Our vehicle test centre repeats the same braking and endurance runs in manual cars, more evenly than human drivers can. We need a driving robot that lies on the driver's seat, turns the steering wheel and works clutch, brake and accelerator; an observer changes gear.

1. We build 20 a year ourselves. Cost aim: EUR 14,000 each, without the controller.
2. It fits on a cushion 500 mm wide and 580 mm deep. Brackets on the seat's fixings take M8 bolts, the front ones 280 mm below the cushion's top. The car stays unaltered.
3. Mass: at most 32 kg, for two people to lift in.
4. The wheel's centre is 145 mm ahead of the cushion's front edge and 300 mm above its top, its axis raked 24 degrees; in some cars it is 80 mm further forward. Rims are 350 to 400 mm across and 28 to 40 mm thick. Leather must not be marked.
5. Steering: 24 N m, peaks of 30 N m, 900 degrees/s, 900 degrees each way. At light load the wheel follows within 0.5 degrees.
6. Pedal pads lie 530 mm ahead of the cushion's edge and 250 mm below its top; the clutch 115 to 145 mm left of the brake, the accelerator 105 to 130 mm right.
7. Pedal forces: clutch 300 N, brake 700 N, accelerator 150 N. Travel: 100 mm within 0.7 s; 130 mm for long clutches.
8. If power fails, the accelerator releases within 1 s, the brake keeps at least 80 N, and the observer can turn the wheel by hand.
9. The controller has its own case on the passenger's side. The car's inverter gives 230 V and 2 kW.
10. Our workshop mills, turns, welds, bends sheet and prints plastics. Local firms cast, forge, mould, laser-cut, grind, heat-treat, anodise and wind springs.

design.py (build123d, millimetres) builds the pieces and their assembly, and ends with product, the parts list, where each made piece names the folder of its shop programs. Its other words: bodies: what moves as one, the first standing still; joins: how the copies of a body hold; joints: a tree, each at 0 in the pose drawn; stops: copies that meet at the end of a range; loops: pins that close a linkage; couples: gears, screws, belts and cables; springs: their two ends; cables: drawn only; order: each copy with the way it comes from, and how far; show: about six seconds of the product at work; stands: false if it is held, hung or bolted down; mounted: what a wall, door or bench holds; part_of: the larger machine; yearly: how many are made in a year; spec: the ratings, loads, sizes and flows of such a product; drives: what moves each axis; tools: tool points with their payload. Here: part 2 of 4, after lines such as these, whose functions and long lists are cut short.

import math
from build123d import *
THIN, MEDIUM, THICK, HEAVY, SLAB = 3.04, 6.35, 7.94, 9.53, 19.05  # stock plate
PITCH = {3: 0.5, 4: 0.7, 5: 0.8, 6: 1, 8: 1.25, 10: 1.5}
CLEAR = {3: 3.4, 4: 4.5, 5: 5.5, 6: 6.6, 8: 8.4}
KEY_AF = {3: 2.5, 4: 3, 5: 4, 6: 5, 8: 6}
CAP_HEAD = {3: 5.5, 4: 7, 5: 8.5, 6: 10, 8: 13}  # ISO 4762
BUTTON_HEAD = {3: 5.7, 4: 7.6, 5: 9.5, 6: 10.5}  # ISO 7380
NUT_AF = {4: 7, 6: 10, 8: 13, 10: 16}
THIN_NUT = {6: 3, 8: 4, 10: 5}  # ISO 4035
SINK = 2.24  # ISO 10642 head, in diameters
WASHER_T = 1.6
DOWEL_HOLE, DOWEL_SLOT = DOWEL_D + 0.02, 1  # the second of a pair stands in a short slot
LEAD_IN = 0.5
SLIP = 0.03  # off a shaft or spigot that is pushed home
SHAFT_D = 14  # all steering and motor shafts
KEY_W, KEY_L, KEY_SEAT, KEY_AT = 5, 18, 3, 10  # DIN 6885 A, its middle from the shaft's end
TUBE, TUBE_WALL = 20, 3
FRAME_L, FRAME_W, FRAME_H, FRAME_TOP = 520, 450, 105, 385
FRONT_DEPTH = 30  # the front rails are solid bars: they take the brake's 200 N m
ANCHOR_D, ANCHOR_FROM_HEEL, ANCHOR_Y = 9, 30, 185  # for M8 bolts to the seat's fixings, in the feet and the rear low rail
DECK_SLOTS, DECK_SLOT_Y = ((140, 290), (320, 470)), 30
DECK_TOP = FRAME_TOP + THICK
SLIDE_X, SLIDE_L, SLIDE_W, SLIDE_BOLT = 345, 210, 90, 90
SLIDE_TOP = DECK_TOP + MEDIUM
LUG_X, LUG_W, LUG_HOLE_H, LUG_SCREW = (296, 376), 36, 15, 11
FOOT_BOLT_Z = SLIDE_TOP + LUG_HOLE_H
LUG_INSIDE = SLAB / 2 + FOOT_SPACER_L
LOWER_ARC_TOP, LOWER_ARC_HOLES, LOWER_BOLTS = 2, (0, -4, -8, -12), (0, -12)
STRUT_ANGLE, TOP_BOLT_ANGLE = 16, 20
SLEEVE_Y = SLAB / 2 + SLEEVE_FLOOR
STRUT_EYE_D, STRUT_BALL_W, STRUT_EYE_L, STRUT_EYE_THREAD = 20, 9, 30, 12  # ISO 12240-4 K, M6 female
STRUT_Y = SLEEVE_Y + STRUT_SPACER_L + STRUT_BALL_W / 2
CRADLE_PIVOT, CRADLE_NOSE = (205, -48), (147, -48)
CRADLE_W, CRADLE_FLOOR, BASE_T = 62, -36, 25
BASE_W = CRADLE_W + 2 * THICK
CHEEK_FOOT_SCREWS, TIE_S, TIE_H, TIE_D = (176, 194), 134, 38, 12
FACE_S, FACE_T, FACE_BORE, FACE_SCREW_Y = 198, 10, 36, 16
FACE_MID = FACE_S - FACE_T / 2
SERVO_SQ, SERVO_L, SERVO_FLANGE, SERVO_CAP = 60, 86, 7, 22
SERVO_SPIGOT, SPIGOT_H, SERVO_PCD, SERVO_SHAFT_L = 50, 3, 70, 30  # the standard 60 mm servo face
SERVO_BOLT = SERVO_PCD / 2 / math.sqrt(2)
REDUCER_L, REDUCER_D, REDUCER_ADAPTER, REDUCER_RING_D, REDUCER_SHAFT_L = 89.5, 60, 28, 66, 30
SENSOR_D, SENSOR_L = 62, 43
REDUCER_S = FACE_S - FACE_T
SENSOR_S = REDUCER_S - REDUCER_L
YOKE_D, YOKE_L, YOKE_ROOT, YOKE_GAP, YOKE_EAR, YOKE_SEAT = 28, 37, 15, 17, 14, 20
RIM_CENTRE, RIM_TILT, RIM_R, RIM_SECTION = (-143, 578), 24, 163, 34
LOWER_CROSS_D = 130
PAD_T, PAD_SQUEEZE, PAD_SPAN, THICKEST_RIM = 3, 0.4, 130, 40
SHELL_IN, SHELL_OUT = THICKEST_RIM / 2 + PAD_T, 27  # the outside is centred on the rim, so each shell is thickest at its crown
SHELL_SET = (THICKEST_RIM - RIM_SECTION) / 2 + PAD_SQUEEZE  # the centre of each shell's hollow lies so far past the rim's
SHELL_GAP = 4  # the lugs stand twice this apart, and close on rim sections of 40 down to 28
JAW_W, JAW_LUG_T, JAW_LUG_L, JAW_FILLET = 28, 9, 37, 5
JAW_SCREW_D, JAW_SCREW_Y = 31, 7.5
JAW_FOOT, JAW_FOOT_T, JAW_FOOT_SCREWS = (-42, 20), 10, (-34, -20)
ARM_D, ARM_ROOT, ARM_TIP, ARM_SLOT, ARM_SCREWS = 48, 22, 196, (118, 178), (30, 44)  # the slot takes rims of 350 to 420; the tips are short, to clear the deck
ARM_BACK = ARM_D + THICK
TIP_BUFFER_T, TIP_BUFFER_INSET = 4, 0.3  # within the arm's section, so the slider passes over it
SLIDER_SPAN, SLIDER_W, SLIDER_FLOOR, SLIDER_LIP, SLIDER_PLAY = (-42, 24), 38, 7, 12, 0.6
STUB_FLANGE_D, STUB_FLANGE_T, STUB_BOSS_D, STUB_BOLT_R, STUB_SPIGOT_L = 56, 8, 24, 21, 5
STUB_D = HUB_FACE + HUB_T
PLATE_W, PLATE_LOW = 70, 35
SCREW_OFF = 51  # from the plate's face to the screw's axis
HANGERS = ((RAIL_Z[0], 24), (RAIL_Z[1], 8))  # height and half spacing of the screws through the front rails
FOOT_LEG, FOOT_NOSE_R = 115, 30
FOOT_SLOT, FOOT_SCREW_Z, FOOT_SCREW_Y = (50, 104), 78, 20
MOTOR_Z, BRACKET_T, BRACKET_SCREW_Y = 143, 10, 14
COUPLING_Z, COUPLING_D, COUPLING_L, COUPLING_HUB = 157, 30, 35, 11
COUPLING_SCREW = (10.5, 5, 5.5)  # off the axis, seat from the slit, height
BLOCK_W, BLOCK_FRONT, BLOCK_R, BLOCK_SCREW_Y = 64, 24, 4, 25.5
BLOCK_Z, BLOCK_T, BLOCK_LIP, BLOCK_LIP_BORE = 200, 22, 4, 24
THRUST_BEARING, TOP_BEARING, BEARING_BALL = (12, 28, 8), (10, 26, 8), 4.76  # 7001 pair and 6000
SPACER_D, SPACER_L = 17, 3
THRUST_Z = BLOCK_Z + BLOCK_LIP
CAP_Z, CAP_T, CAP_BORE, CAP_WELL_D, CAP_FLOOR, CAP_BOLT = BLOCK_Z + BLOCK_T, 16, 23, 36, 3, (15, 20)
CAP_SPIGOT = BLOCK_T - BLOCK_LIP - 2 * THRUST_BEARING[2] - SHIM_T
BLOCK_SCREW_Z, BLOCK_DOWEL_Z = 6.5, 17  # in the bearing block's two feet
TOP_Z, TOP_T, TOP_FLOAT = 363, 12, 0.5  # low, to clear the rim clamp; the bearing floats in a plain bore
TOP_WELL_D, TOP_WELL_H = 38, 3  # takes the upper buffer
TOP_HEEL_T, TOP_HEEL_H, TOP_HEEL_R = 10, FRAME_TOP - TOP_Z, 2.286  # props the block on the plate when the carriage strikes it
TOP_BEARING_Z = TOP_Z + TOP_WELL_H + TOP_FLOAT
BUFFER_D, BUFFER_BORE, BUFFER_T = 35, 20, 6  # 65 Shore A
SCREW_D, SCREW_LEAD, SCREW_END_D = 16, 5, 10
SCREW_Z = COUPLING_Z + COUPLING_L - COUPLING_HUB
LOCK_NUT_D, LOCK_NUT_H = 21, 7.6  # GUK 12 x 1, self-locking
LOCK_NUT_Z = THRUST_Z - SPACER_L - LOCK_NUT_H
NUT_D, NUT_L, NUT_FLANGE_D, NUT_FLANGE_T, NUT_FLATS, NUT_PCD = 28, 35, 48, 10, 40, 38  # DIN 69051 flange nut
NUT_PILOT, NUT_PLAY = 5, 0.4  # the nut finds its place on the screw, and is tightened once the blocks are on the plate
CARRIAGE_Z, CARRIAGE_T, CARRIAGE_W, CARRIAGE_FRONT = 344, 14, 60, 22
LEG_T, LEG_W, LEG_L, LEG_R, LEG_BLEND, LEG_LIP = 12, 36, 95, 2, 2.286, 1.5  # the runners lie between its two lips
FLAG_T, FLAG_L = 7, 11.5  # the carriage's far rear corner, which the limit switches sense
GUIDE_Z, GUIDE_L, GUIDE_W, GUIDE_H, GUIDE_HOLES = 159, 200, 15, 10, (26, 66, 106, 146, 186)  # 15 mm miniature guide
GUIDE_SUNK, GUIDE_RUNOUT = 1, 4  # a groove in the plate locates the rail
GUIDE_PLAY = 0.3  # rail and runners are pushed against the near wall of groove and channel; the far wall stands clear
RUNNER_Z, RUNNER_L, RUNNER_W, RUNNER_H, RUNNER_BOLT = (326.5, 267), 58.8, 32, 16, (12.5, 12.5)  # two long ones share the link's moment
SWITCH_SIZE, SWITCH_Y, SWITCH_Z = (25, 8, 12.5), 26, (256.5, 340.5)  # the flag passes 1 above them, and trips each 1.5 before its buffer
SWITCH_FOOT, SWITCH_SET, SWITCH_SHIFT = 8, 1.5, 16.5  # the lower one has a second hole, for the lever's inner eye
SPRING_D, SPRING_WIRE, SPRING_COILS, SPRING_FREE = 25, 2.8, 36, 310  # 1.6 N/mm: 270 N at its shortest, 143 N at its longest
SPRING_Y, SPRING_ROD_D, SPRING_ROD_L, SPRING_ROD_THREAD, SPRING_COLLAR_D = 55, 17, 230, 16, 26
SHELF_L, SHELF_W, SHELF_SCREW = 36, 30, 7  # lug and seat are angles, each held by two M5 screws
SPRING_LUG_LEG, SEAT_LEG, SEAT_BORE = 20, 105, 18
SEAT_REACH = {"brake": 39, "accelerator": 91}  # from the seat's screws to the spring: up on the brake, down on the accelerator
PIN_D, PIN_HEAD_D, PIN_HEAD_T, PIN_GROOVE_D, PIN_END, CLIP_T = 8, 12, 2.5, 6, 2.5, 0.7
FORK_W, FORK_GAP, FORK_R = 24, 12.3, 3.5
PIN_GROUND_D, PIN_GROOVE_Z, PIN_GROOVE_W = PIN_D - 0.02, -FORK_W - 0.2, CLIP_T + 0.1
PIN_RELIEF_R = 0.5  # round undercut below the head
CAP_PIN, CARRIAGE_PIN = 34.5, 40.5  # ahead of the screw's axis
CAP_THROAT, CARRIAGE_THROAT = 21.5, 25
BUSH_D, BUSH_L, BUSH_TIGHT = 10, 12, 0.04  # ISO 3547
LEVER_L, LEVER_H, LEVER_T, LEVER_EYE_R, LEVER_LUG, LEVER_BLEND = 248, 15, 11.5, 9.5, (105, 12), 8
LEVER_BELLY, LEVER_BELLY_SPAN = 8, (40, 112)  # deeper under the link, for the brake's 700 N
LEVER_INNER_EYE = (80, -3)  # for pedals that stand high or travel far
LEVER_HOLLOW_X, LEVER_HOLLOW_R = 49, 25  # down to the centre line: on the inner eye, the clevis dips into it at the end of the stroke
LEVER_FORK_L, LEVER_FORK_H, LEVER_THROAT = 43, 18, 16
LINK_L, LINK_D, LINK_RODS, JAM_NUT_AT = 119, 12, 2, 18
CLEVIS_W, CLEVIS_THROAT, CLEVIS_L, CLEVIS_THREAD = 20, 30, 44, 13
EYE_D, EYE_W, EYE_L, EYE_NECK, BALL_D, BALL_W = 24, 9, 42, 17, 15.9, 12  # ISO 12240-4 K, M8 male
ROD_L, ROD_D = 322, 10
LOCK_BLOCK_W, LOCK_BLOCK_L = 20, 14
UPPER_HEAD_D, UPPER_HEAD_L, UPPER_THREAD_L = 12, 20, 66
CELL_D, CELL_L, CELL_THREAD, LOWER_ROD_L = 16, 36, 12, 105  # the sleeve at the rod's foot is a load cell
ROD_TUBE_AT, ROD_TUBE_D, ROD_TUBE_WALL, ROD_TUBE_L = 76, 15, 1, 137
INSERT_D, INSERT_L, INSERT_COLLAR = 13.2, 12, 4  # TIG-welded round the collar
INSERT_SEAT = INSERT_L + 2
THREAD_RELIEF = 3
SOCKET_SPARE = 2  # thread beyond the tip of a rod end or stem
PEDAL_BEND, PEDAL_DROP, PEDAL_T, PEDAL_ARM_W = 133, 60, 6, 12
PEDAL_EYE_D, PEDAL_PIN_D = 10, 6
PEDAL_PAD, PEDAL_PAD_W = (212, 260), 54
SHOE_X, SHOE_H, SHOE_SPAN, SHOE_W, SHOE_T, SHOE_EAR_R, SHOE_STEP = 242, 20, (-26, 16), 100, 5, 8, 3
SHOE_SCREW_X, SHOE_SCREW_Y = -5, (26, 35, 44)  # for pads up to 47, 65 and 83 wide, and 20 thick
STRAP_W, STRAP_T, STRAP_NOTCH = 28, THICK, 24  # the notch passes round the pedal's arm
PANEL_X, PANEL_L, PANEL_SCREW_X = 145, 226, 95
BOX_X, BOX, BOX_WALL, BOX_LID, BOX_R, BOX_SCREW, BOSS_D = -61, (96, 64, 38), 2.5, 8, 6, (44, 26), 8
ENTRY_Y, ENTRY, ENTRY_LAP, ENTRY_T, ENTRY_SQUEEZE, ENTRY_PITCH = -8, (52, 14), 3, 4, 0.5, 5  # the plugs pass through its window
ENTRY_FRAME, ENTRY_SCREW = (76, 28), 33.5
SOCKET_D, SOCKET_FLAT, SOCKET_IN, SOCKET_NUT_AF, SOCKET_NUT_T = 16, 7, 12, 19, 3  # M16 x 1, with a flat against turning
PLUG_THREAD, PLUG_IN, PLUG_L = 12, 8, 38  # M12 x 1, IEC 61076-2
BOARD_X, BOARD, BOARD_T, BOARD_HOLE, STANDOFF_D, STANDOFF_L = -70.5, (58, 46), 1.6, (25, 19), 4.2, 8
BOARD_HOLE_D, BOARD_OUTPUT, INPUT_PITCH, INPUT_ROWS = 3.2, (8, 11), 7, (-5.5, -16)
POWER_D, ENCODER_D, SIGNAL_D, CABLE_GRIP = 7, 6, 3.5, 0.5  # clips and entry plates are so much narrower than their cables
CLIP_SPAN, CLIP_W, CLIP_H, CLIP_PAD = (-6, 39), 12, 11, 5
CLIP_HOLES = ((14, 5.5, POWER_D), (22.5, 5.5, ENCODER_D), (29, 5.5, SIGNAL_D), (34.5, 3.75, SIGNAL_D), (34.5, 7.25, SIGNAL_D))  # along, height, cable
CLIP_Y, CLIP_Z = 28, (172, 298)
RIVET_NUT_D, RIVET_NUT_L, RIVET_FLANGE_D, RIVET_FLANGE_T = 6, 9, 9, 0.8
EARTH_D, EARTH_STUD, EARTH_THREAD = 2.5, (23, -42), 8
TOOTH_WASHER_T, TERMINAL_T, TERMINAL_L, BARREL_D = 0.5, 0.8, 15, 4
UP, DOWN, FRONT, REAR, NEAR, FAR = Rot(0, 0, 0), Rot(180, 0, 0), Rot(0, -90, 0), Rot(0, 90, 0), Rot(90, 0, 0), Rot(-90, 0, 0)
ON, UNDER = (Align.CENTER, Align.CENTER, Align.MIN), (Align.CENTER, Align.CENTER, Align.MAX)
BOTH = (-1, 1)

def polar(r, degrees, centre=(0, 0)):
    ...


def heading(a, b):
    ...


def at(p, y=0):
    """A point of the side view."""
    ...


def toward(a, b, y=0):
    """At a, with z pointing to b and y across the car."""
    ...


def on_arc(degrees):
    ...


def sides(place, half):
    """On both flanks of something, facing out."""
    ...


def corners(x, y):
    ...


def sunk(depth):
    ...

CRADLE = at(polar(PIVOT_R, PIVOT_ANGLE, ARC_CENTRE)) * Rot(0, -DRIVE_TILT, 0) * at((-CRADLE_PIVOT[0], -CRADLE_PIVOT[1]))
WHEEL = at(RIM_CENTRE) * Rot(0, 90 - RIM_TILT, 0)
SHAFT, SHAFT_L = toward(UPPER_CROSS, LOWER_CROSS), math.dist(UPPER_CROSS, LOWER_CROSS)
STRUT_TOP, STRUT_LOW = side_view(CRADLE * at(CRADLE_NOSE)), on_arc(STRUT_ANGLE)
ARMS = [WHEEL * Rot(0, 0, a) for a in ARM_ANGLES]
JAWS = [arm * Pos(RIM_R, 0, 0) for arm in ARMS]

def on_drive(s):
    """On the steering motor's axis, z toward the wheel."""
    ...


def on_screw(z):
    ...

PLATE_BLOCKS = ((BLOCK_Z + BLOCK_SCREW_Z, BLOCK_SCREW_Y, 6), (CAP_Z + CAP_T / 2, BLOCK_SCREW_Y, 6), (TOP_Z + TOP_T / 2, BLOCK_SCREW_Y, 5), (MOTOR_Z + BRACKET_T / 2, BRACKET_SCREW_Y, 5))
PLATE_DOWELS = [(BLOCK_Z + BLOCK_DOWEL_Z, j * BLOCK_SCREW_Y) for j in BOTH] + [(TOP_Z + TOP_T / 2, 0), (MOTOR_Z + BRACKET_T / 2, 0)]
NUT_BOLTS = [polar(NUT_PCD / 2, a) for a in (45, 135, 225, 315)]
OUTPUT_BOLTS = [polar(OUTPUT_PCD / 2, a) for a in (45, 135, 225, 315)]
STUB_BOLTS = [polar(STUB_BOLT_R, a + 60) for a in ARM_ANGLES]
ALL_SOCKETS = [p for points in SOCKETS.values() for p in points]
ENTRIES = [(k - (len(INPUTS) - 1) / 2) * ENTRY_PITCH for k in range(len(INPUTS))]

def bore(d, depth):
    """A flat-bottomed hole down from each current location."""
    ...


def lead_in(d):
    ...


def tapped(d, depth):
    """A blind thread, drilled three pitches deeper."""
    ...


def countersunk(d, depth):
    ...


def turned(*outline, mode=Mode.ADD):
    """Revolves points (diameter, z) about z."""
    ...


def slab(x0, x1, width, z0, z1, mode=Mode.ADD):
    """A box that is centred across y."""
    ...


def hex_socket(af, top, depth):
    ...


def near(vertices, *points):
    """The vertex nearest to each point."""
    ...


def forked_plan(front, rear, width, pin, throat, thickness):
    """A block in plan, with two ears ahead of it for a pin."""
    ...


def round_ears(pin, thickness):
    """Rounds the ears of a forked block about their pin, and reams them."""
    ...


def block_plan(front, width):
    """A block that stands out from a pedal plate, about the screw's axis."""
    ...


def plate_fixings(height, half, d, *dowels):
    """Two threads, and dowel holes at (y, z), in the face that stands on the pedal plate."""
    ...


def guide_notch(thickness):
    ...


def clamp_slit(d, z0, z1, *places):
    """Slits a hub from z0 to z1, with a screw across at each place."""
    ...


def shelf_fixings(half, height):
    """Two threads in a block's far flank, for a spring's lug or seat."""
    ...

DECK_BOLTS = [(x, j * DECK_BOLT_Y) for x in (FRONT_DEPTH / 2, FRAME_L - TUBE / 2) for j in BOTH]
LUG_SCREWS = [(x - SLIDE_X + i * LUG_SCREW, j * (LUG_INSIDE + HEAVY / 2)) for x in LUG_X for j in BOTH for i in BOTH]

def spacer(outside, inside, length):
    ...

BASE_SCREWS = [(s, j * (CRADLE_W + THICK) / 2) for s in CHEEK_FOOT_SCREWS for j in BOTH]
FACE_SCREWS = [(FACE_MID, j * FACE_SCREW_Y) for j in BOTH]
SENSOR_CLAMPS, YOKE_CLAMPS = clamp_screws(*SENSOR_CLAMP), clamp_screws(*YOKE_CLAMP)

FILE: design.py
def make_arm():
    """x from the wheel's axis."""
    with BuildPart() as arm:
        with BuildSketch() as plan:
            with Locations(((ARM_ROOT + ARM_TIP) / 2, 0)):
                Rectangle(ARM_TIP - ARM_ROOT, JAW_W)
            fillet(plan.vertices().group_by(Axis.X)[0], 3)
            with Locations((sum(ARM_SLOT) / 2, 0)):
                SlotCenterToCenter(ARM_SLOT[1] - ARM_SLOT[0], THICK, mode=Mode.SUBTRACT)
            with Locations(*[(r, 0) for r in ARM_SCREWS]):
                Circle(CLEAR[6] / 2, mode=Mode.SUBTRACT)
        extrude(amount=THICK)
    return arm.part


def make_tip_buffer():
    with BuildPart() as buffer:
        Box(THICK - 2 * TIP_BUFFER_INSET, JAW_W - 2 * TIP_BUFFER_INSET, TIP_BUFFER_T, align=ON)
    return buffer.part


def make_slider():
    """A saddle over arm and jaw; it bears on z = 0."""
    with BuildPart() as slider:
        with BuildSketch(Plane.XY.offset(-SLIDER_LIP)):
            with Locations((sum(SLIDER_SPAN) / 2, 0)):
                RectangleRounded(SLIDER_SPAN[1] - SLIDER_SPAN[0], SLIDER_W, 3)
            with Locations(*[(x, 0) for x in JAW_FOOT_SCREWS]):
                Circle(CLEAR[6] / 2, mode=Mode.SUBTRACT)
        extrude(amount=SLIDER_LIP + SLIDER_FLOOR)
        slab(*SLIDER_SPAN, JAW_W + SLIDER_PLAY, -SLIDER_LIP, 0, Mode.SUBTRACT)
    return slider.part


def half_shell(side, rear):
    """Less than half a band round the rim's section, with a lug at each end: x outward, y along the steering axis."""
    back, centre = SHELL_GAP + JAW_LUG_T, (-side * SHELL_SET, 0)
    with BuildSketch(mode=Mode.PRIVATE) as shell:
        Circle(SHELL_OUT)
        with Locations((side * back / 2, (rear - JAW_LUG_L) / 2)):
            Rectangle(back, rear + JAW_LUG_L)
        with Locations((side * (SHELL_GAP - SHELL_OUT), 0)):
            Rectangle(2 * SHELL_OUT, 4 * JAW_LUG_L, mode=Mode.SUBTRACT)
        with Locations(centre):
            Circle(SHELL_IN, mode=Mode.SUBTRACT)
        fillet(near(shell.vertices(), *[(side * back, j * SHELL_IN) for j in BOTH]), JAW_FILLET)
    return shell.sketch


JAW_SCREWS = [Pos(SHELL_GAP + JAW_LUG_T, y, d) * REAR for y, d in corners(JAW_SCREW_Y, JAW_SCREW_D)]


def make_jaw():
    """About the centre of the rim's section: x outward, z toward the driver."""
    sole = ARM_D - JAW_FOOT_T
    shell = half_shell(-1, sole)
    with BuildPart() as jaw:
        with BuildSketch(Plane.XZ) as profile:
            add(shell)
            with Locations((sum(JAW_FOOT) / 2, ARM_D - JAW_FOOT_T / 2)):
                Rectangle(JAW_FOOT[1] - JAW_FOOT[0], JAW_FOOT_T)
            fillet(near(profile.vertices(), (-SHELL_GAP, sole), (-SHELL_GAP - JAW_LUG_T, sole)), FORK_R)
        extrude(amount=JAW_W / 2, both=True)
        with Locations(*JAW_SCREWS):
            bore(5, 2 * (SHELL_GAP + JAW_LUG_T))
        with Locations(*[(x, 0, ARM_D) for x in JAW_FOOT_SCREWS]):
            bore(6, JAW_FOOT_T)
    return jaw.part


def make_pressure_block():
    with BuildPart() as block:
        extrude(Plane.XZ * half_shell(1, JAW_LUG_L), JAW_W / 2, both=True)
        with Locations(*JAW_SCREWS):
            bore(CLEAR[5], JAW_LUG_T)
    return block.part


def make_rim_pad():
    with BuildPart() as pad:
        with BuildSketch(Plane.XZ.rotated((0, 0, -PAD_SPAN / 2))):
            with Locations((SHELL_IN - PAD_T / 2, 0)):
                Rectangle(PAD_T, JAW_W)
        revolve(axis=Axis.Z, revolution_arc=PAD_SPAN)
    return pad.part


def make_wheel_rim():
    with BuildPart() as rim:
        Torus(RIM_R, RIM_SECTION / 2)
    return rim.part


# ================================================================ pedal drive
def make_pedal_plate():
    """Flat: x is the height, the rear face on z = 0."""
    with BuildPart() as plate:
        with BuildSketch():
            with Locations(((PLATE_LOW + FRAME_TOP) / 2, 0)):
                RectangleRounded(FRAME_TOP - PLATE_LOW, PLATE_W, 2)
            for points, d in (([(z, j * y) for z, y in (*HANGERS, (FOOT_SCREW_Z, FOOT_SCREW_Y)) for j in BOTH], 6), ([(z, CLIP_Y) for z in CLIP_Z], 4),
                              ([(z, SWITCH_Y) for z in (*SWITCH_Z, SWITCH_Z[0] + SWITCH_SHIFT)], 3), (PLATE_DOWELS, DOWEL_HOLE), ([(GUIDE_Z + z, 0) for z in GUIDE_HOLES], CLEAR[4])):
                with Locations(*points):
                    Circle(d / 2, mode=Mode.SUBTRACT)
            with Locations(PLATE_DOWELS[1]):
                SlotCenterToCenter(DOWEL_SLOT, DOWEL_HOLE, rotation=90, mode=Mode.SUBTRACT)
        extrude(amount=HEAVY)
        with BuildSketch(Plane.XY.offset(HEAVY)):
            with Locations((GUIDE_Z + GUIDE_L / 2, GUIDE_PLAY / 2)):
                RectangleRounded(GUIDE_L + 2 * GUIDE_RUNOUT, GUIDE_W + GUIDE_PLAY, FORK_R)
        extrude(amount=-GUIDE_SUNK, mode=Mode.SUBTRACT)
        for z, y, d in PLATE_BLOCKS:
            with Locations(*[Pos(z, j * y, 0) * DOWN for j in BOTH]):
                countersunk(d, HEAVY)
    return plate.part


def make_foot():
    """An angle with its heel on the y axis, the sole along x."""
    with BuildPart() as foot:
        slab(0, FOOT_LEG, PLATE_W, 0, FOOT_LEG)
        slab(MEDIUM, FOOT_LEG, PLATE_W, MEDIUM, FOOT_LEG, Mode.SUBTRACT)
        fillet(foot.edges().filter_by(Axis.Z).group_by(Axis.X)[-1], FOOT_NOSE_R)
        with BuildSketch(Plane.YZ):
            with Locations(*[(j * FOOT_SCREW_Y, sum(FOOT_SLOT) / 2) for j in BOTH]):
                SlotCenterToCenter(FOOT_SLOT[1] - FOOT_SLOT[0], CLEAR[6], rotation=90)
        extrude(amount=MEDIUM, mode=Mode.SUBTRACT)
        with Locations(*[(ANCHOR_FROM_HEEL, j * FOOT_SCREW_Y, MEDIUM) for j in BOTH]):
            bore(ANCHOR_D, MEDIUM)
    return foot.part


def make_motor_bracket():
    with BuildPart() as bracket:
        extrude(block_plan(SERVO_SQ / 2 + 1, SERVO_SQ + 2), BRACKET_T)
        with Locations(DOWN):
            bore(SERVO_SPIGOT, BRACKET_T)
            lead_in(SERVO_SPIGOT)
        with Locations(*[(x, y, BRACKET_T) for x, y in corners(SERVO_BOLT, SERVO_BOLT)]):
            bore(5, BRACKET_T)
        plate_fixings(BRACKET_T / 2, BRACKET_SCREW_Y, 5, (0, BRACKET_T / 2))
    return bracket.part


def make_bearing_block():
    with BuildPart() as block:
        extrude(block_plan(BLOCK_FRONT, BLOCK_W), BLOCK_T)
        with Locations((0, 0, BLOCK_T)):
            bore(THRUST_BEARING[1], BLOCK_T - BLOCK_LIP)
            lead_in(THRUST_BEARING[1])
            bore(BLOCK_LIP_BORE, BLOCK_T)
        with Locations(*[(x, y, BLOCK_T) for x, y in corners(*CAP_BOLT)]):
            bore(CLEAR[5], BLOCK_T)
        guide_notch(BLOCK_T)
        shelf_fixings(BLOCK_W / 2, BLOCK_T / 2)
        plate_fixings(BLOCK_SCREW_Z, BLOCK_SCREW_Y, 6, *[(j * BLOCK_SCREW_Y, BLOCK_DOWEL_Z) for j in BOTH])
    return block.part


def make_pivot_cap():
    """Holds the thrust bearings down, and carries the lever."""
    with BuildPart() as cap:
        extrude(forked_plan(BLOCK_FRONT, SCREW_OFF, BLOCK_W, CAP_PIN, CAP_THROAT, CAP_T), CAP_T)
        round_ears(CAP_PIN, CAP_T)
        guide_notch(CAP_T)
        with Locations(*[(x, y, CAP_T) for x, y in corners(*CAP_BOLT)]):
            bore(5, CAP_T)
        Cylinder((THRUST_BEARING[1] - SLIP) / 2, CAP_SPIGOT, align=UNDER)
        with Locations((0, 0, CAP_T)):
            bore(CAP_WELL_D, CAP_T - CAP_FLOOR)
            bore(CAP_BORE, CAP_T + CAP_SPIGOT)
        plate_fixings(CAP_T / 2, BLOCK_SCREW_Y, 6)
    return cap.part


def make_top_block():
    with BuildPart() as block:
        extrude(block_plan(BLOCK_FRONT, BLOCK_W), TOP_T)
        slab(SCREW_OFF - TOP_HEEL_T, SCREW_OFF, BLOCK_W, TOP_T, TOP_HEEL_H)
        fillet(block.edges().sort_by_distance((SCREW_OFF - TOP_HEEL_T, 0, TOP_T))[0], TOP_HEEL_R)
        with Locations(DOWN):
            bore(TOP_WELL_D, TOP_WELL_H)
        with Locations(DOWN * sunk(TOP_WELL_H)):
            bore(TOP_BEARING[1], TOP_T)
            lead_in(TOP_BEARING[1])
        plate_fixings(TOP_T / 2, BLOCK_SCREW_Y, 5, (0, TOP_T / 2))
    return block.part


LEG_X = SCREW_OFF + GUIDE_SUNK - RUNNER_H
CARRIAGE_BACK = LEG_X + LEG_LIP
RUNNER_SCREWS = [Pos(LEG_X - LEG_T, y, middle - CARRIAGE_Z + z) * FRONT for middle in RUNNER_Z for y, z in corners(*RUNNER_BOLT)]


def carriage_body():
    """The nut's seat on z = 0."""
    front = LEG_X - LEG_T
    with BuildPart() as body:
        extrude(forked_plan(CARRIAGE_FRONT, CARRIAGE_BACK, CARRIAGE_W, CARRIAGE_PIN, CARRIAGE_THROAT, CARRIAGE_T), CARRIAGE_T)
        with BuildSketch() as leg:
            with Locations(((front + CARRIAGE_BACK) / 2, 0)):
                Rectangle(CARRIAGE_BACK - front, LEG_W)
            fillet(leg.vertices().group_by(Axis.X)[0], LEG_R)
        extrude(amount=-LEG_L)
        root = [e for e in body.edges().filter_by_position(Axis.Z, 0, 0) if front - 0.1 < e.center().X < CARRIAGE_BACK - 0.1 and abs(e.center().Y) < LEG_W / 2 + 0.1]
        fillet(root, LEG_BLEND)
        round_ears(CARRIAGE_PIN, CARRIAGE_T)
        with BuildSketch(Plane.XY.offset(FLAG_T)):
            with Locations((CARRIAGE_BACK, CARRIAGE_W / 2)):
                RectangleRounded(2 * FLAG_L, CARRIAGE_W - LEG_W, FORK_R)
        extrude(amount=CARRIAGE_T, mode=Mode.SUBTRACT)
        with Locations((0, 0, CARRIAGE_T)):
            bore(NUT_D + NUT_PLAY, CARRIAGE_T)
        with Locations(*[(x, y, CARRIAGE_T) for x, y in NUT_BOLTS]):
            bore(5, CARRIAGE_T)
    return body.part


def make_carriage():
    with BuildPart() as carriage:
        add(carriage_body())
        with Locations((0, GUIDE_PLAY / 2)):
            slab(LEG_X, CARRIAGE_BACK, RUNNER_W + GUIDE_PLAY, -LEG_L, CARRIAGE_T, Mode.SUBTRACT)
        with Locations(*RUNNER_SCREWS):
            bore(CLEAR[3], LEG_T)
        shelf_fixings(CARRIAGE_W / 2, CARRIAGE_T / 2)
    return carriage.part


def shelf(leg, flank, hole, heights):
    """An angle with its heel on the y axis: the leg up z lies on a flank so far from the screw, and the shelf along x has a hole on the spring's axis."""
    with BuildPart() as angle:
        slab(0, SHELF_L, SHELF_W, 0, leg)
        slab(MEDIUM, SHELF_L, SHELF_W, MEDIUM, leg, Mode.SUBTRACT)
        with Locations((SPRING_Y - flank, 0, MEDIUM)):
            bore(hole, MEDIUM)
        with Locations(*[place for height in heights for place in shelf_screws(height)]):
            bore(CLEAR[5], MEDIUM)
    return angle.part


def shelf_screws(height):
    return [Pos(MEDIUM, j * SHELF_SCREW, MEDIUM + height) * REAR for j in BOTH]


def make_spring_lug():
    return shelf(SPRING_LUG_LEG, CARRIAGE_W / 2, CLEAR[6], [CARRIAGE_T / 2])


def make_spring_seat():
    return shelf(SEAT_LEG, BLOCK_W / 2, SEAT_BORE, SEAT_REACH.values())


def make_spring_rod():
    with BuildPart() as rod:
        turned((0, 0), (SPRING_ROD_D - 1, 0), (SPRING_ROD_D, LEAD_IN), (SPRING_ROD_D, SPRING_ROD_L - LEAD_IN), (SPRING_ROD_D - 1, SPRING_ROD_L), (0, SPRING_ROD_L))
        with Locations(DOWN, Pos(0, 0, SPRING_ROD_L)):
            tapped(6, SPRING_ROD_THREAD)
    return rod.part


def make_spring_collar():
    return spacer(SPRING_COLLAR_D, CLEAR[6], THIN)


# Each spring's lower and upper end. The brake's presses on a collar at the rod's foot, the accelerator's under the lug.
SEAT_SCREW_Z, SPRING_ROD_TOP = BLOCK_Z + BLOCK_T / 2, CARRIAGE_Z - MEDIUM
SPRING_ENDS = {"brake": (SPRING_ROD_TOP - SPRING_ROD_L, SEAT_SCREW_Z + SEAT_REACH["brake"]), "accelerator": (SEAT_SCREW_Z - SEAT_REACH["accelerator"], SPRING_ROD_TOP)}
SPRING_FITTED = {name: round(top - foot, 2) for name, (foot, top) in SPRING_ENDS.items()}


def make_brake_spring():
    return spacer(SPRING_D, SPRING_D - 2 * SPRING_WIRE, SPRING_FITTED["brake"])


def make_accelerator_spring():
    return spacer(SPRING_D, SPRING_D - 2 * SPRING_WIRE, SPRING_FITTED["accelerator"])


def make_bearing_spacer():
    return spacer(SPACER_D, THRUST_BEARING[0], SPACER_L)


def make_buffer():
    return spacer(BUFFER_D, BUFFER_BORE, BUFFER_T)


SCREW_SHOULDER = THRUST_Z + 2 * THRUST_BEARING[2] + SPACER_L
SCREW_CLIP_Z = TOP_BEARING_Z + TOP_BEARING[2]
SCREW_TOP = SCREW_CLIP_Z + 3


def make_ball_screw():
    """Bought with its ends machined; heights as in the drive."""
    end, journal, top, thread = SCREW_END_D - 0.01, THRUST_BEARING[0], TOP_BEARING[0], LOCK_NUT_Z - 1
    with BuildPart() as screw:
        turned((0, SCREW_Z), (end - 1, SCREW_Z), (end, SCREW_Z + LEAD_IN), (end, thread), (journal, thread), (journal, SCREW_SHOULDER), (SCREW_D, SCREW_SHOULDER), (SCREW_D, TOP_Z - 2), (14, TOP_Z - 2), (14, TOP_BEARING_Z),
               (top, TOP_BEARING_Z), (top, SCREW_CLIP_Z), (8, SCREW_CLIP_Z), (8, SCREW_CLIP_Z + 1.05), (top, SCREW_CLIP_Z + 1.05), (top, SCREW_TOP - LEAD_IN), (top - 1, SCREW_TOP), (0, SCREW_TOP))
    return screw.part


def make_ball_nut():
    pilot = NUT_D - SLIP
    with BuildPart() as nut:
        with BuildSketch():
            Circle(NUT_FLANGE_D / 2)
            Rectangle(NUT_FLATS, NUT_FLANGE_D, mode=Mode.INTERSECT)
            with Locations(*NUT_BOLTS, (0, -NUT_PCD / 2), (0, NUT_PCD / 2)):
                Circle(CLEAR[5] / 2, mode=Mode.SUBTRACT)
        extrude(amount=-NUT_FLANGE_T)
        turned((0, NUT_PILOT), (pilot - 1, NUT_PILOT), (pilot, NUT_PILOT - LEAD_IN), (pilot, 0), (NUT_D, 0), (NUT_D, 1 - NUT_L), (NUT_D - 2, -NUT_L), (0, -NUT_L))
        with Locations((0, 0, NUT_PILOT)):
            bore(SCREW_D + 0.06, NUT_L + NUT_PILOT)
    return nut.part


def guide_section(play):
    with BuildSketch(mode=Mode.PRIVATE) as section:
        with Locations((-GUIDE_H / 2, 0)):
            Rectangle(GUIDE_H + 2 * play, GUIDE_W + 2 * play)
        with Locations(*[(2.6 - GUIDE_H, j * GUIDE_W / 2) for j in BOTH]):
            Circle(1.5 - play, mode=Mode.SUBTRACT)
    return section.sketch


def make_guide_rail():
    """Tapped from below; its foot on x = 0."""
    with BuildPart() as rail:
        extrude(guide_section(0), GUIDE_L)
        with Locations(*[Pos(0, 0, z) * REAR for z in GUIDE_HOLES]):
            bore(4, 7.5)
    return rail.part


def make_guide_runner():
    with BuildPart() as runner:
        slab(-RUNNER_H, -4, RUNNER_W, 8 - RUNNER_L / 2, RUNNER_L / 2 - 8)
        slab(0.5 - RUNNER_H, -4, RUNNER_W - 1, -RUNNER_L / 2, RUNNER_L / 2)
        extrude(guide_section(0.03), RUNNER_L, both=True, mode=Mode.SUBTRACT)
        with Locations(*[Pos(-RUNNER_H, y, z) * FRONT for y, z in corners(*RUNNER_BOLT)]):
            bore(3, 5.5)
    return runner.part


COUPLING_CLAMP = Pos(COUPLING_SCREW[0], -COUPLING_SCREW[1], COUPLING_SCREW[2]) * NEAR
JAW_ZONE = COUPLING_L - 2 * COUPLING_HUB


def sectors(middles, span, inside, z0, z1, mode=Mode.ADD):
    """Claws of a coupling hub, or the legs of its spider."""
    for middle in middles:
        with BuildSketch(Plane.XZ.rotated((0, 0, middle - span / 2)), mode=Mode.PRIVATE) as claw:
            Polygon((inside / 2, z0), (COUPLING_D / 2, z0), (COUPLING_D / 2, z1), (inside / 2, z1), align=None)
        revolve(claw.sketch, Axis.Z, span, mode=mode)


def coupling_hub(bore_d):
    with BuildPart() as hub:
        turned((bore_d, 0), (COUPLING_D - 1, 0), (COUPLING_D, LEAD_IN), (COUPLING_D, COUPLING_HUB), (bore_d, COUPLING_HUB))
        sectors((90, 270), 50, 19, COUPLING_HUB, COUPLING_HUB + JAW_ZONE - 1)
        clamp_slit(3, 0, COUPLING_HUB, COUPLING_CLAMP)
    return hub.part


def make_motor_hub():
    return coupling_hub(SHAFT_D)


def make_screw_hub():
    return coupling_hub(SCREW_END_D)


def make_spider():
    with BuildPart() as spider:
        add(spacer(18.8, SHAFT_D + 0.5, JAW_ZONE))
        sectors((45, 135, 225, 315), 40, 17, 0, JAW_ZONE)
    return spider.part


def ball_track(size, play, mode):
    with Locations((0, 0, size[2] / 2)):
        Torus((size[0] + size[1]) / 4, BEARING_BALL / 2 + play, mode=mode)


def inner_ring(size):
    with BuildPart() as ring:
        add(spacer(size[0] + 5.1, size[0], size[2]))
        ball_track(size, 0.02, Mode.SUBTRACT)
    return ring.part


def outer_ring(size):
    inside, outside, width = size[0] + 5.7, size[1], size[2]
    with BuildPart() as ring:
        turned((inside, 0.3), (outside - 5, 0.3), (outside - 5, 0), (outside, 0), (outside, width), (outside - 5, width), (outside - 5, width - 0.3), (inside, width - 0.3))
        ball_track(size, 0, Mode.ADD)
    return ring.part


def make_limit_switch():
    """Inductive; its screw at the origin, in a slot that sets it, and its sensing face on top of the +x end."""
    length, width, height = SWITCH_SIZE
    with BuildPart() as switch:
        slab(15 - length, 15, width, 0, SWITCH_FOOT)
        slab(7, 15, width, 0, height)
        with BuildSketch():
            SlotCenterToCenter(2 * SWITCH_SET, CLEAR[3])
        extrude(amount=SWITCH_FOOT, mode=Mode.SUBTRACT)
    return switch.part


def make_lock_nut():
    with BuildPart() as nut:
        turned((THRUST_BEARING[0], 0), (LOCK_NUT_D - 3, 0), (LOCK_NUT_D, 2), (LOCK_NUT_D, LOCK_NUT_H), (THRUST_BEARING[0], LOCK_NUT_H))
        with PolarLocations(LOCK_NUT_D / 2, 4):
            Box(3, 3, LOCK_NUT_H, align=ON, mode=Mode.SUBTRACT)
    return nut.part


# ================================================================ linkage
LEVER_EYES = [(0, 0), LEVER_LUG, LEVER_INNER_EYE]


def make_lever():
    """Flat: pivot at the origin, x to the tip, y up."""
    neck, top, keel = LEVER_L - LEVER_FORK_L, LEVER_H / 2, -LEVER_H / 2 - LEVER_BELLY
    with BuildPart() as lever:
        with BuildSketch() as profile:
            Polygon((0, top), (0, -top), *[(x, keel) for x in LEVER_BELLY_SPAN], (neck, -top), (neck, top), align=None)
            fillet(near(profile.vertices(), *[(x, keel) for x in LEVER_BELLY_SPAN]), 10 * LEVER_BLEND)
            with Locations((0, 0), LEVER_LUG):
                Circle(LEVER_EYE_R)
            with Locations((LEVER_HOLLOW_X, LEVER_HOLLOW_R)):
                Circle(LEVER_HOLLOW_R, mode=Mode.SUBTRACT)
            roots = [(LEVER_EYE_R, j * top) for j in BOTH] + [(LEVER_LUG[0] + i * LEVER_EYE_R, top) for i in BOTH]
            brinks = [(LEVER_HOLLOW_X + i * math.sqrt(top * (2 * LEVER_HOLLOW_R - top)), top) for i in BOTH]
            fillet(near(profile.vertices(), *roots, *brinks), LEVER_BLEND)
            Polygon((neck - 15, -top), (neck, -LEVER_FORK_H / 2), (neck, LEVER_FORK_H / 2), (neck - 15, top), align=None)
            with Locations(*LEVER_EYES):
                Circle(BUSH_D / 2, mode=Mode.SUBTRACT)
        extrude(amount=LEVER_T / 2, both=True)
        with BuildSketch():
            with Locations((LEVER_L, 0)):
                Rectangle(LEVER_FORK_L, LEVER_FORK_H, align=(Align.MAX, Align.CENTER))
                Circle(LEVER_FORK_H / 2)
        extrude(amount=FORK_W / 2, both=True)
        with BuildSketch(Plane.XZ):
            with Locations((LEVER_L, 0)):
                RectangleRounded(2 * LEVER_THROAT, FORK_GAP, FORK_R)
        extrude(amount=LEVER_FORK_H, both=True, mode=Mode.SUBTRACT)
        with Locations((LEVER_L, 0, FORK_W / 2)):
            bore(PIN_D, FORK_W)
    return lever.part


def make_bush():
    return spacer(BUSH_D + BUSH_TIGHT, PIN_D + 0.02, BUSH_L)


def make_pin():
    """The head bears on z = 0."""
    d, groove = PIN_GROUND_D, PIN_GROOVE_Z
    end = groove - PIN_GROOVE_W - PIN_END
    with BuildPart() as pin:
        turned((0, PIN_HEAD_T), (PIN_HEAD_D - 1, PIN_HEAD_T), (PIN_HEAD_D, PIN_HEAD_T - LEAD_IN), (PIN_HEAD_D, 0), (d, 0), (d, groove), (PIN_GROOVE_D, groove), (PIN_GROOVE_D, end + PIN_END),
               (d, end + PIN_END), (d, end + LEAD_IN), (d - 1, end), (0, end))
        with Locations((0, 0, -PIN_RELIEF_R)):
            Torus(d / 2, PIN_RELIEF_R, mode=Mode.SUBTRACT)
    return pin.part


def make_rod_eye():
    """The ball's axis along y, the shank up z."""
    with BuildPart() as eye:
        turned((0, 0), (8, 0), (8, EYE_L - 0.7), (6.6, EYE_L), (0, EYE_L))
        with Locations(NEAR):
            Cylinder(EYE_D / 2, EYE_W)
        Sphere(BALL_D / 2 + 0.02, rotation=(90, 0, 0), mode=Mode.SUBTRACT)
    return eye.part


def make_rod_ball():
    with BuildPart() as ball:
        Sphere(BALL_D / 2)
        Box(BALL_D + 1, BALL_D + 1, BALL_W, mode=Mode.INTERSECT)
        Cylinder(PIN_D / 2, BALL_W, mode=Mode.SUBTRACT)
    return ball.part


def make_clevis():
    """The pin along y at the origin, the thread up z."""
    with BuildPart() as clevis:
        with BuildSketch(Plane.XZ):
            Rectangle(CLEVIS_W, CLEVIS_L, align=(Align.CENTER, Align.MIN))
            Circle(CLEVIS_W / 2)
            Circle(PIN_D / 2, mode=Mode.SUBTRACT)
        extrude(amount=FORK_W / 2, both=True)
        with BuildSketch(Plane.YZ):
            RectangleRounded(FORK_GAP, 2 * CLEVIS_THROAT, FORK_R)
        extrude(amount=CLEVIS_W, both=True, mode=Mode.SUBTRACT)
        with Locations((0, 0, CLEVIS_L)):
            bore(8, CLEVIS_L - CLEVIS_THROAT)
    return clevis.part


def relief_d(d):
    return round(d - 1.5 * PITCH[d], 1)

def socket_rod(head_d, head_l, depth, d, thread_l):
    """A head with an M8 socket for a rod end on z = 0, and a threaded stem above it."""
    c, end = PITCH[d] * 0.7, head_l + thread_l
    with BuildPart() as rod:
        turned((0, 0), (head_d - 1, 0), (head_d, LEAD_IN), (head_d, head_l - LEAD_IN), (head_d - 1, head_l), (relief_d(d), head_l), (relief_d(d), head_l + THREAD_RELIEF), (d, head_l + THREAD_RELIEF), (d, end - c), (d - 2 * c, end), (0, end))
        with Locations(DOWN):
            tapped(8, depth)
    return rod.part


JAMMED_AT = JAM_NUT_AT + THIN_NUT[8]  # from a rod end's centre to the socket behind its jam nut
LOCKED_AT = EYE_NECK + LOCK_BLOCK_L  # the same behind a lock block
LINK_ROD_L = (LINK_L - LOCKED_AT - CLEVIS_L) / LINK_RODS
LINK_ROD = (LINK_D, LINK_ROD_L, CLEVIS_THREAD + SOCKET_SPARE, 8, CLEVIS_THREAD)
UPPER_ROD = (UPPER_HEAD_D, UPPER_HEAD_L, EYE_L - LOCKED_AT + SOCKET_SPARE, ROD_D, UPPER_THREAD_L)
CELL_THREADS = ((8, DOWN, EYE_L - JAMMED_AT + 1), (ROD_D, Pos(0, 0, CELL_L), CELL_THREAD))


def make_link_rod():
    return socket_rod(*LINK_ROD)


def make_upper_rod():
    return socket_rod(*UPPER_ROD)


def make_lower_rod():
    """Threaded rod."""
    with BuildPart() as rod:
        Cylinder(ROD_D / 2, LOWER_ROD_L, align=UNDER)
    return rod.part


def make_load_cell():
    """The rod end's socket on z = 0; its lead leaves on the +y side."""
    with BuildPart() as cell:
        turned((0, 0), (CELL_D - 1, 0), (CELL_D, LEAD_IN), (CELL_D, CELL_L - LEAD_IN), (CELL_D - 1, CELL_L), (0, CELL_L))
        with Locations(Pos(0, 0, CELL_L / 2) * FAR):
            Cylinder(3, CELL_D / 2 + 2, align=ON)
        for d, place, depth in CELL_THREADS:
            with Locations(place):
                bore(d, depth)
    return cell.part


LOCK_SCREW = Pos(0, -LOCK_BLOCK_W / 2, LOCK_BLOCK_L / 2) * NEAR


def make_lock_block():
    with BuildPart() as block:
        with BuildSketch():
            RectangleRounded(LOCK_BLOCK_W, LOCK_BLOCK_W, 2)
            Circle(8 / 2, mode=Mode.SUBTRACT)
        extrude(amount=LOCK_BLOCK_L)
        with Locations(LOCK_SCREW):
            bore(5, LOCK_BLOCK_W / 2)
    return block.part


def make_rod_tube():
    with BuildPart() as tube:
        add(spacer(ROD_TUBE_D, ROD_TUBE_D - 2 * ROD_TUBE_WALL, ROD_TUBE_L))
        with Locations(DOWN, Pos(0, 0, ROD_TUBE_L)):
            bore(INSERT_D, INSERT_SEAT)
    return tube.part


def make_tube_insert():
    """Tapped M10; its collar bears on z = 0."""
    d = INSERT_D - 0.05
    with BuildPart() as insert:
        turned((ROD_D, INSERT_COLLAR), (ROD_TUBE_D, INSERT_COLLAR), (ROD_TUBE_D, 0), (d, 0), (d, LEAD_IN - INSERT_L), (d - 1, -INSERT_L), (ROD_D, -INSERT_L))
    return insert.part


SHOE_HOLES = [Pos(SHOE_SCREW_X, j * y, SHOE_T - SHOE_H) for y in SHOE_SCREW_Y for j in BOTH]


def make_shoe():
    """The pin along y at the origin."""
    deck = SHOE_T - SHOE_H
    heels = [(x, deck + SHOE_STEP) for x in SHOE_SPAN]
    tops = [polar(SHOE_EAR_R, heading((0, 0), heel) + i * math.degrees(math.acos(SHOE_EAR_R / math.hypot(*heel)))) for heel, i in zip(heels, BOTH)]
    with BuildPart() as shoe:
        with BuildSketch(Plane.XZ):
            Polygon((SHOE_SPAN[0], deck), (SHOE_SPAN[1], deck), heels[1], tops[1], tops[0], heels[0], align=None)
            Circle(SHOE_EAR_R)
            Circle(PIN_D / 2, mode=Mode.SUBTRACT)
        extrude(amount=FORK_W / 2, both=True)
        slab(*SHOE_SPAN, FORK_GAP, deck, SHOE_EAR_R + 1, Mode.SUBTRACT)
        with BuildSketch(Plane.XY.offset(deck)):
            with Locations((sum(SHOE_SPAN) / 2, 0)):
                RectangleRounded(SHOE_SPAN[1] - SHOE_SPAN[0], SHOE_W, 8)
        extrude(amount=-SHOE_T)
        with Locations(*SHOE_HOLES):
            bore(CLEAR[5], SHOE_T)
    return shoe.part


def make_shoe_strap():
    with BuildPart() as strap:
        with BuildSketch():
            RectangleRounded(STRAP_W, SHOE_W, 4)
            with Locations((-STRAP_W / 2, 0)):
                RectangleRounded(STRAP_W, STRAP_NOTCH, 4, mode=Mode.SUBTRACT)
            with Locations(*[(0, j * y) for y in SHOE_SCREW_Y for j in BOTH]):
                Circle(5 / 2, mode=Mode.SUBTRACT)
        extrude(amount=STRAP_T)
    return strap.part


def make_car_pedal():
    """Its hinge at the origin."""
    with BuildPart() as pedal:
        with BuildSketch(Plane.XZ):
            with BuildLine() as path:
                TangentArc((PEDAL_BEND, -PEDAL_DROP), (0, 0), tangent=(-1, 0))
                Line((PEDAL_BEND, -PEDAL_DROP), (PEDAL_PAD[0], -PEDAL_DROP))
                offset(amount=PEDAL_T / 2)
            make_face()
            Circle(PEDAL_EYE_D / 2)
            Circle(PEDAL_PIN_D / 2, mode=Mode.SUBTRACT)
        extrude(amount=PEDAL_ARM_W / 2, both=True)
        with BuildSketch(Plane.XY.offset(-PEDAL_DROP)):
            with Locations((sum(PEDAL_PAD) / 2, 0)):
                RectangleRounded(PEDAL_PAD[1] - PEDAL_PAD[0], PEDAL_PAD_W, 8)
        extrude(amount=PEDAL_T / 2, both=True)
    return pedal.part


# ================================================================ panel and junction box: z from the panel's outer face into the frame
PANEL_SCREWS = corners(PANEL_SCREW_X, (FRAME_H - TUBE) / 2)
BOX_SCREWS = [(BOX_X + x, y) for x, y in corners(*BOX_SCREW)]
BOARD_SCREWS = [(BOARD_X + x, y) for x, y in corners(*BOARD_HOLE)]
ENTRY_SEAT = [size + 2 * ENTRY_LAP for size in ENTRY]


def socket_section(play):
    with BuildSketch(mode=Mode.PRIVATE) as section:
        Circle(SOCKET_D / 2 + play)
        with Locations((0, SOCKET_FLAT + play + SOCKET_D / 2)):
            Rectangle(SOCKET_D, SOCKET_D, mode=Mode.SUBTRACT)
    return section.sketch


def make_panel():
    with BuildPart() as panel:
        with BuildSketch():
            RectangleRounded(PANEL_L, FRAME_H - 4, 4)
            for points, d in ((PANEL_SCREWS, CLEAR[4]), (BOX_SCREWS, CLEAR[3]), (BOARD_SCREWS, STANDOFF_D), ([EARTH_STUD], 4)):
                with Locations(*points):
                    Circle(d / 2, mode=Mode.SUBTRACT)
            hole = socket_section(0.15)
            with Locations(*ALL_SOCKETS):
                add(hole, mode=Mode.SUBTRACT)
        extrude(amount=THIN)
    return panel.part


def make_junction_box():
    """Covers the board and the signal socket: it holds nothing above 24 V."""
    (length, width, depth), entry = BOX, BOARD_X - BOX_X
    with BuildPart() as box:
        with BuildSketch():
            RectangleRounded(length, width, BOX_R)
        extrude(amount=depth)
        with BuildSketch():
            RectangleRounded(length - 2 * BOX_WALL, width - 2 * BOX_WALL, BOX_R - BOX_WALL)
            with Locations(*corners(*BOX_SCREW)):
                Circle(BOSS_D / 2 + 0.5, mode=Mode.SUBTRACT)
        extrude(amount=depth - BOX_LID, mode=Mode.SUBTRACT)
        with Locations((entry, ENTRY_Y, depth)):
            Box(*ENTRY, BOX_LID, align=UNDER, mode=Mode.SUBTRACT)
            Box(*ENTRY_SEAT, ENTRY_T - ENTRY_SQUEEZE, align=UNDER, mode=Mode.SUBTRACT)
        with Locations(*[Pos(x, y, 0) * DOWN for x, y in corners(*BOX_SCREW)], *[Pos(entry + i * ENTRY_SCREW, ENTRY_Y, depth) for i in BOTH]):
            bore(2.3, BOX_LID)
    return box.part


def make_entry_plate():
    """One half of a split rubber grommet: the cables lie in its edge on the x axis."""
    with BuildPart() as plate:
        with BuildSketch():
            Rectangle(ENTRY_SEAT[0], ENTRY_SEAT[1] / 2, align=(Align.CENTER, Align.MIN))
            with Locations(*[(x, 0) for x in ENTRIES]):
                Circle((SIGNAL_D - CABLE_GRIP) / 2, mode=Mode.SUBTRACT)
        extrude(amount=ENTRY_T)
    return plate.part


def make_entry_frame():
    """Squeezes both entry plates into their seat."""
    with BuildPart() as frame:
        with BuildSketch():
            RectangleRounded(*ENTRY_FRAME, 4)
            RectangleRounded(*ENTRY, 2, mode=Mode.SUBTRACT)
            with Locations(*[(i * ENTRY_SCREW, 0) for i in BOTH]):
                Circle(CLEAR[3] / 2, mode=Mode.SUBTRACT)
        extrude(amount=THIN)
    return frame.part


def make_sensor_board():
    with BuildPart() as board:
        with BuildSketch():
            Rectangle(*BOARD)
            with Locations(*corners(*BOARD_HOLE)):
                Circle(BOARD_HOLE_D / 2, mode=Mode.SUBTRACT)
        extrude(amount=BOARD_T)
    return board.part


def panel_socket(through):
    """A keyed circular socket: flange under z = 0, threaded tail above. through: the tail takes a plug too."""
    with BuildPart() as socket:
        turned((0, 0), (SOCKET_D + 4, 0), (SOCKET_D + 4, -3), (PLUG_THREAD, -3), (PLUG_THREAD, -14), (PLUG_THREAD - 3, -14), (PLUG_THREAD - 3, -6), (0, -6))
        slab(3, PLUG_THREAD / 2 - 1, 2, -14, -6)
        extrude(socket_section(0), SOCKET_IN)
        if through:
            with Locations((0, 0, SOCKET_IN)):
                bore(PLUG_THREAD, PLUG_IN + 1)
    return socket.part


def make_socket_nut():
    with BuildPart() as nut:
        with BuildSketch():
            RegularPolygon(SOCKET_NUT_AF / 2, 6, major_radius=False)
            Circle(SOCKET_D / 2, mode=Mode.SUBTRACT)
        extrude(amount=SOCKET_NUT_T)
    return nut.part


def motor_plug():
    """Moulded on its cable, whose jacket and screen it grips; the coupling ring bears on z = 0."""
    with BuildPart() as plug:
        turned((0, -PLUG_IN), (PLUG_THREAD - 1, -PLUG_IN), (PLUG_THREAD, LEAD_IN - PLUG_IN), (PLUG_THREAD, 0), (15, 0), (15, 10), (13, 10), (13, 11), (14.5, 11), (14.5, 28), (10, PLUG_L), (0, PLUG_L))
    return plug.part


def make_rivet_nut():
    """Its flange on z = 0."""
    with BuildPart() as nut:
        turned((4, RIVET_FLANGE_T), (RIVET_FLANGE_D, RIVET_FLANGE_T), (RIVET_FLANGE_D, 0), (RIVET_NUT_D, 0), (RIVET_NUT_D, -RIVET_NUT_L), (4, -RIVET_NUT_L))
    return nut.part


def make_earth_stud():
    with BuildPart() as stud:
        turned((0, 0), (4, 0), (4, 11.5), (3.1, 12), (0, 12))
    return stud.part


def make_ring_terminal():
    """Its barrel along +x."""
    with BuildPart() as terminal:
        add(spacer(8, 4.3, TERMINAL_T))
        slab(3, TERMINAL_L / 2 + 1, 3, 0, TERMINAL_T)
        with Locations(Pos(TERMINAL_L / 2, 0, BARREL_D / 2 + 0.1) * REAR):
            Cylinder(BARREL_D / 2, TERMINAL_L / 2, align=ON)
    return terminal.part


def make_cable_clip():
    """Its screw at the origin; the cables run along y and are pressed in from above."""
    with BuildPart() as clip:
        slab(*CLIP_SPAN, CLIP_W, 0, CLIP_H)
        slab(CLIP_SPAN[0], -CLIP_SPAN[0], CLIP_W, CLIP_PAD, CLIP_H, Mode.SUBTRACT)
        for x, z, d in CLIP_HOLES:
            with Locations(Pos(x, -CLIP_W / 2, z) * NEAR):
                bore(d - CABLE_GRIP, CLIP_W)
            slab(x - 0.36 * d, x + 0.36 * d, CLIP_W, z, CLIP_H, Mode.SUBTRACT)
        with Locations((0, 0, CLIP_PAD)):
            bore(CLEAR[4], CLIP_PAD)
    return clip.part


# ================================================================ standard parts
def shank(d, length):
    c = min(0.12 * d, 0.6)
    return (d, c - length), (d - 2 * c, -length), (0, -length)


def cap_screw(d, length):
    with BuildPart() as screw:
        turned((0, d), (0.9 * CAP_HEAD[d], d), (CAP_HEAD[d], 0.9 * d), (CAP_HEAD[d], 0), (d, 0), *shank(d, length))
        hex_socket(KEY_AF[d], d, 0.55 * d)
    return screw.part


def button_screw(d, length):
    head, height = BUTTON_HEAD[d], 0.55 * d
    with BuildPart() as screw:
        turned((0, height), (0.4 * head, height), (0.9 * head, 0.4 * height), (head, 0.15 * height), (head, 0), (d, 0), *shank(d, length))
        hex_socket(0.65 * d, height, 0.6 * height)
    return screw.part


def sunk_screw(d, length):
    with BuildPart() as screw:
        turned((0, 0), (SINK * d, 0), (d, -(SINK - 1) * d / 2), *shank(d, length))
        hex_socket(0.65 * d, 0, 0.4 * d)
    return screw.part


def set_screw(d, length):
    with BuildPart() as screw:
        turned((0, 0), (d, 0), *shank(d, length))
        hex_socket(d / 2, 0, 0.39 * length)
    return screw.part


def tapping_screw():
    with BuildPart() as screw:
        turned((0, 2.4), (3.6, 2.4), (5.5, 1.4), (5.5, 0), (2.9, 0), (2.9, -7.2), (0.6, -9.5), (0, -9.5))
    return screw.part


def nut(d, height, collar=0):
    af, c = NUT_AF[d], NUT_AF[d] * 0.062
    with BuildPart() as body:
        with BuildSketch():
            RegularPolygon(af / 2, 6, major_radius=False)
        extrude(amount=height)
        turned((0, 0), (af, 0), (1.2 * af, 1.3 * c), (1.2 * af, height - 1.3 * c), (af, height), (0, height), mode=Mode.INTERSECT)
        if collar:
            turned((0, height), (0.94 * af, height), (0.8 * af, height + collar), (0, height + collar))
        with Locations(DOWN):
            bore(d, height + collar)
    return body.part


def dowel(d, length):
    with BuildPart() as pin:
        Cylinder(d / 2, length, align=ON)
        chamfer(pin.edges().filter_by(GeomType.CIRCLE), d / 10)
    return pin.part


def e_clip(groove, thickness):
    with BuildPart() as clip:
        with BuildSketch():
            Circle(groove)
            Circle(groove / 2, mode=Mode.SUBTRACT)
            Rectangle(groove, 0.88 * groove, align=(Align.MIN, Align.CENTER), mode=Mode.SUBTRACT)
        extrude(amount=thickness)
    return clip.part


def make_key():
    """As it lies in a shaft along z."""
    with BuildPart() as key:
        with BuildSketch(Plane.YZ.offset(SHAFT_D / 2 - KEY_SEAT)):
            SlotOverall(KEY_L, KEY_W, rotation=90)
        extrude(amount=KEY_W)
    return key.part


# ================================================================ where the copies stand
ACROSS, UPRIGHT = Rot(0, 0, 90), Rot(0, 0, -90) * Rot(0, 90, 0)
DECK_SCREW_AT = [Pos(x, y, DECK_TOP) for x, y in DECK_BOLTS]
LUG_SCREW_AT = [Pos(SLIDE_X + x, y, DECK_TOP) * DOWN for x, y in LUG_SCREWS]
SLIDE_SCREW_AT = [Pos(SLIDE_X + x, y, SLIDE_TOP + WASHER_T) for x, y in corners(SLIDE_BOLT, DECK_SLOT_Y)]
FOOT_PINS = [(x, FOOT_BOLT_Z) for x in LUG_X]
FOOT_BOLT_AT = [at(p, -LUG_INSIDE - HEAVY) * NEAR for p in FOOT_PINS]
SLEEVE_BOLT_AT = [at(on_arc(a), -SLEEVE_Y) * NEAR for a in (*LOWER_BOLTS, TOP_BOLT_ANGLE)]
STRUT_EYE_AT = [toward(a, b, j * STRUT_Y) for j in BOTH for a, b in ((STRUT_LOW, STRUT_TOP), (STRUT_TOP, STRUT_LOW))]
STRUT_BOLT_AT = [at(p, -STRUT_Y - STRUT_BALL_W / 2) * NEAR for p in (STRUT_LOW, STRUT_TOP)]
PIVOT_BOLT_AT = CRADLE * at(CRADLE_PIVOT, -BASE_W / 2) * NEAR
CHEEK_SCREW_AT = [place for s in (TIE_S, FACE_MID) for place in sides(CRADLE * at((s, TIE_H)), BASE_W / 2)]
BASE_SCREW_AT, FACE_SCREW_AT = ([CRADLE * Pos(s, y, CRADLE_FLOOR - BASE_T) * DOWN for s, y in points] for points in (BASE_SCREWS, FACE_SCREWS))
STEERING_SERVO, REDUCER, SENSOR = on_drive(FACE_S) * Rot(0, 0, -90), on_drive(REDUCER_S), on_drive(SENSOR_S)
FLANGE_SCREWS = [Pos(x, y, -SERVO_FLANGE) * DOWN for x, y in corners(SERVO_BOLT, SERVO_BOLT)]
SENSOR_SCREW_AT = [SENSOR * Pos(x, y, SENSOR_L) for x, y in OUTPUT_BOLTS]
SHAFT_END = SHAFT * Pos(0, 0, SHAFT_L)
KEYED_YOKE_AT = [CRADLE * REAR * Rot(0, 0, 180), SHAFT * ACROSS, WHEEL * Pos(0, 0, LOWER_CROSS_D) * DOWN]
PINNED_YOKE_AT = SHAFT_END * DOWN * ACROSS
KEY_PLACES = [place * Pos(0, 0, YOKE_L - YOKE_SEAT + KEY_AT) for place in KEYED_YOKE_AT] + [REDUCER * Pos(0, 0, REDUCER_L + REDUCER_SHAFT_L - KEY_AT)]
YOKE_SCREW_AT = [place * screw for place in KEYED_YOKE_AT for screw in YOKE_CLAMPS]
SENSOR_CLAMP_AT = [SENSOR * screw for screw in SENSOR_CLAMPS]
STUB_SCREW_AT = [WHEEL * Pos(x, y, STUB_D + STUB_FLANGE_T) for x, y in STUB_BOLTS]
ARM_SCREW_AT = [arm * Pos(r, 0, ARM_D) * DOWN for arm in ARMS for r in ARM_SCREWS]
SLIDER_SCREW_AT = [jaw * Pos(x, 0, ARM_BACK + SLIDER_FLOOR) for jaw in JAWS for x in JAW_FOOT_SCREWS]
JAW_SCREW_AT = [jaw * place for jaw in JAWS for place in JAW_SCREWS]

# in one pedal drive
HANGER_AT = [Pos(FRONT_DEPTH, j * y, z) * REAR for z, y in HANGERS for j in BOTH]
FOOT_SCREW_AT = [Pos(MEDIUM, j * FOOT_SCREW_Y, FOOT_SCREW_Z) * REAR for j in BOTH]
BLOCK_SCREW_AT, BRACKET_SCREW_AT = ([Pos(0, j * y, z) * REAR for z, y, d in PLATE_BLOCKS if d == size for j in BOTH] for size in (6, 5))
GUIDE_SCREW_AT = [Pos(0, 0, GUIDE_Z + z) * REAR for z in GUIDE_HOLES]
MOTOR_SCREW_AT = [on_screw(MOTOR_Z) * place for place in FLANGE_SCREWS]
CAP_SCREW_AT = [on_screw(BLOCK_Z) * Pos(x, y, 0) * DOWN for x, y in corners(*CAP_BOLT)]
NUT_SCREW_AT = [on_screw(CARRIAGE_Z - NUT_FLANGE_T) * Pos(x, y, 0) * DOWN for x, y in NUT_BOLTS]
RUNNER_SCREW_AT = [on_screw(CARRIAGE_Z) * place for place in RUNNER_SCREWS]
COUPLING_HUB_AT = [on_screw(COUPLING_Z), on_screw(COUPLING_Z + COUPLING_L) * DOWN * ACROSS]
THRUST_AT = [on_screw(THRUST_Z + i * THRUST_BEARING[2]) for i in (1, 0)]
SWITCH_AT = [Pos(-HEAVY, SWITCH_Y, z) * FRONT for z in SWITCH_Z]
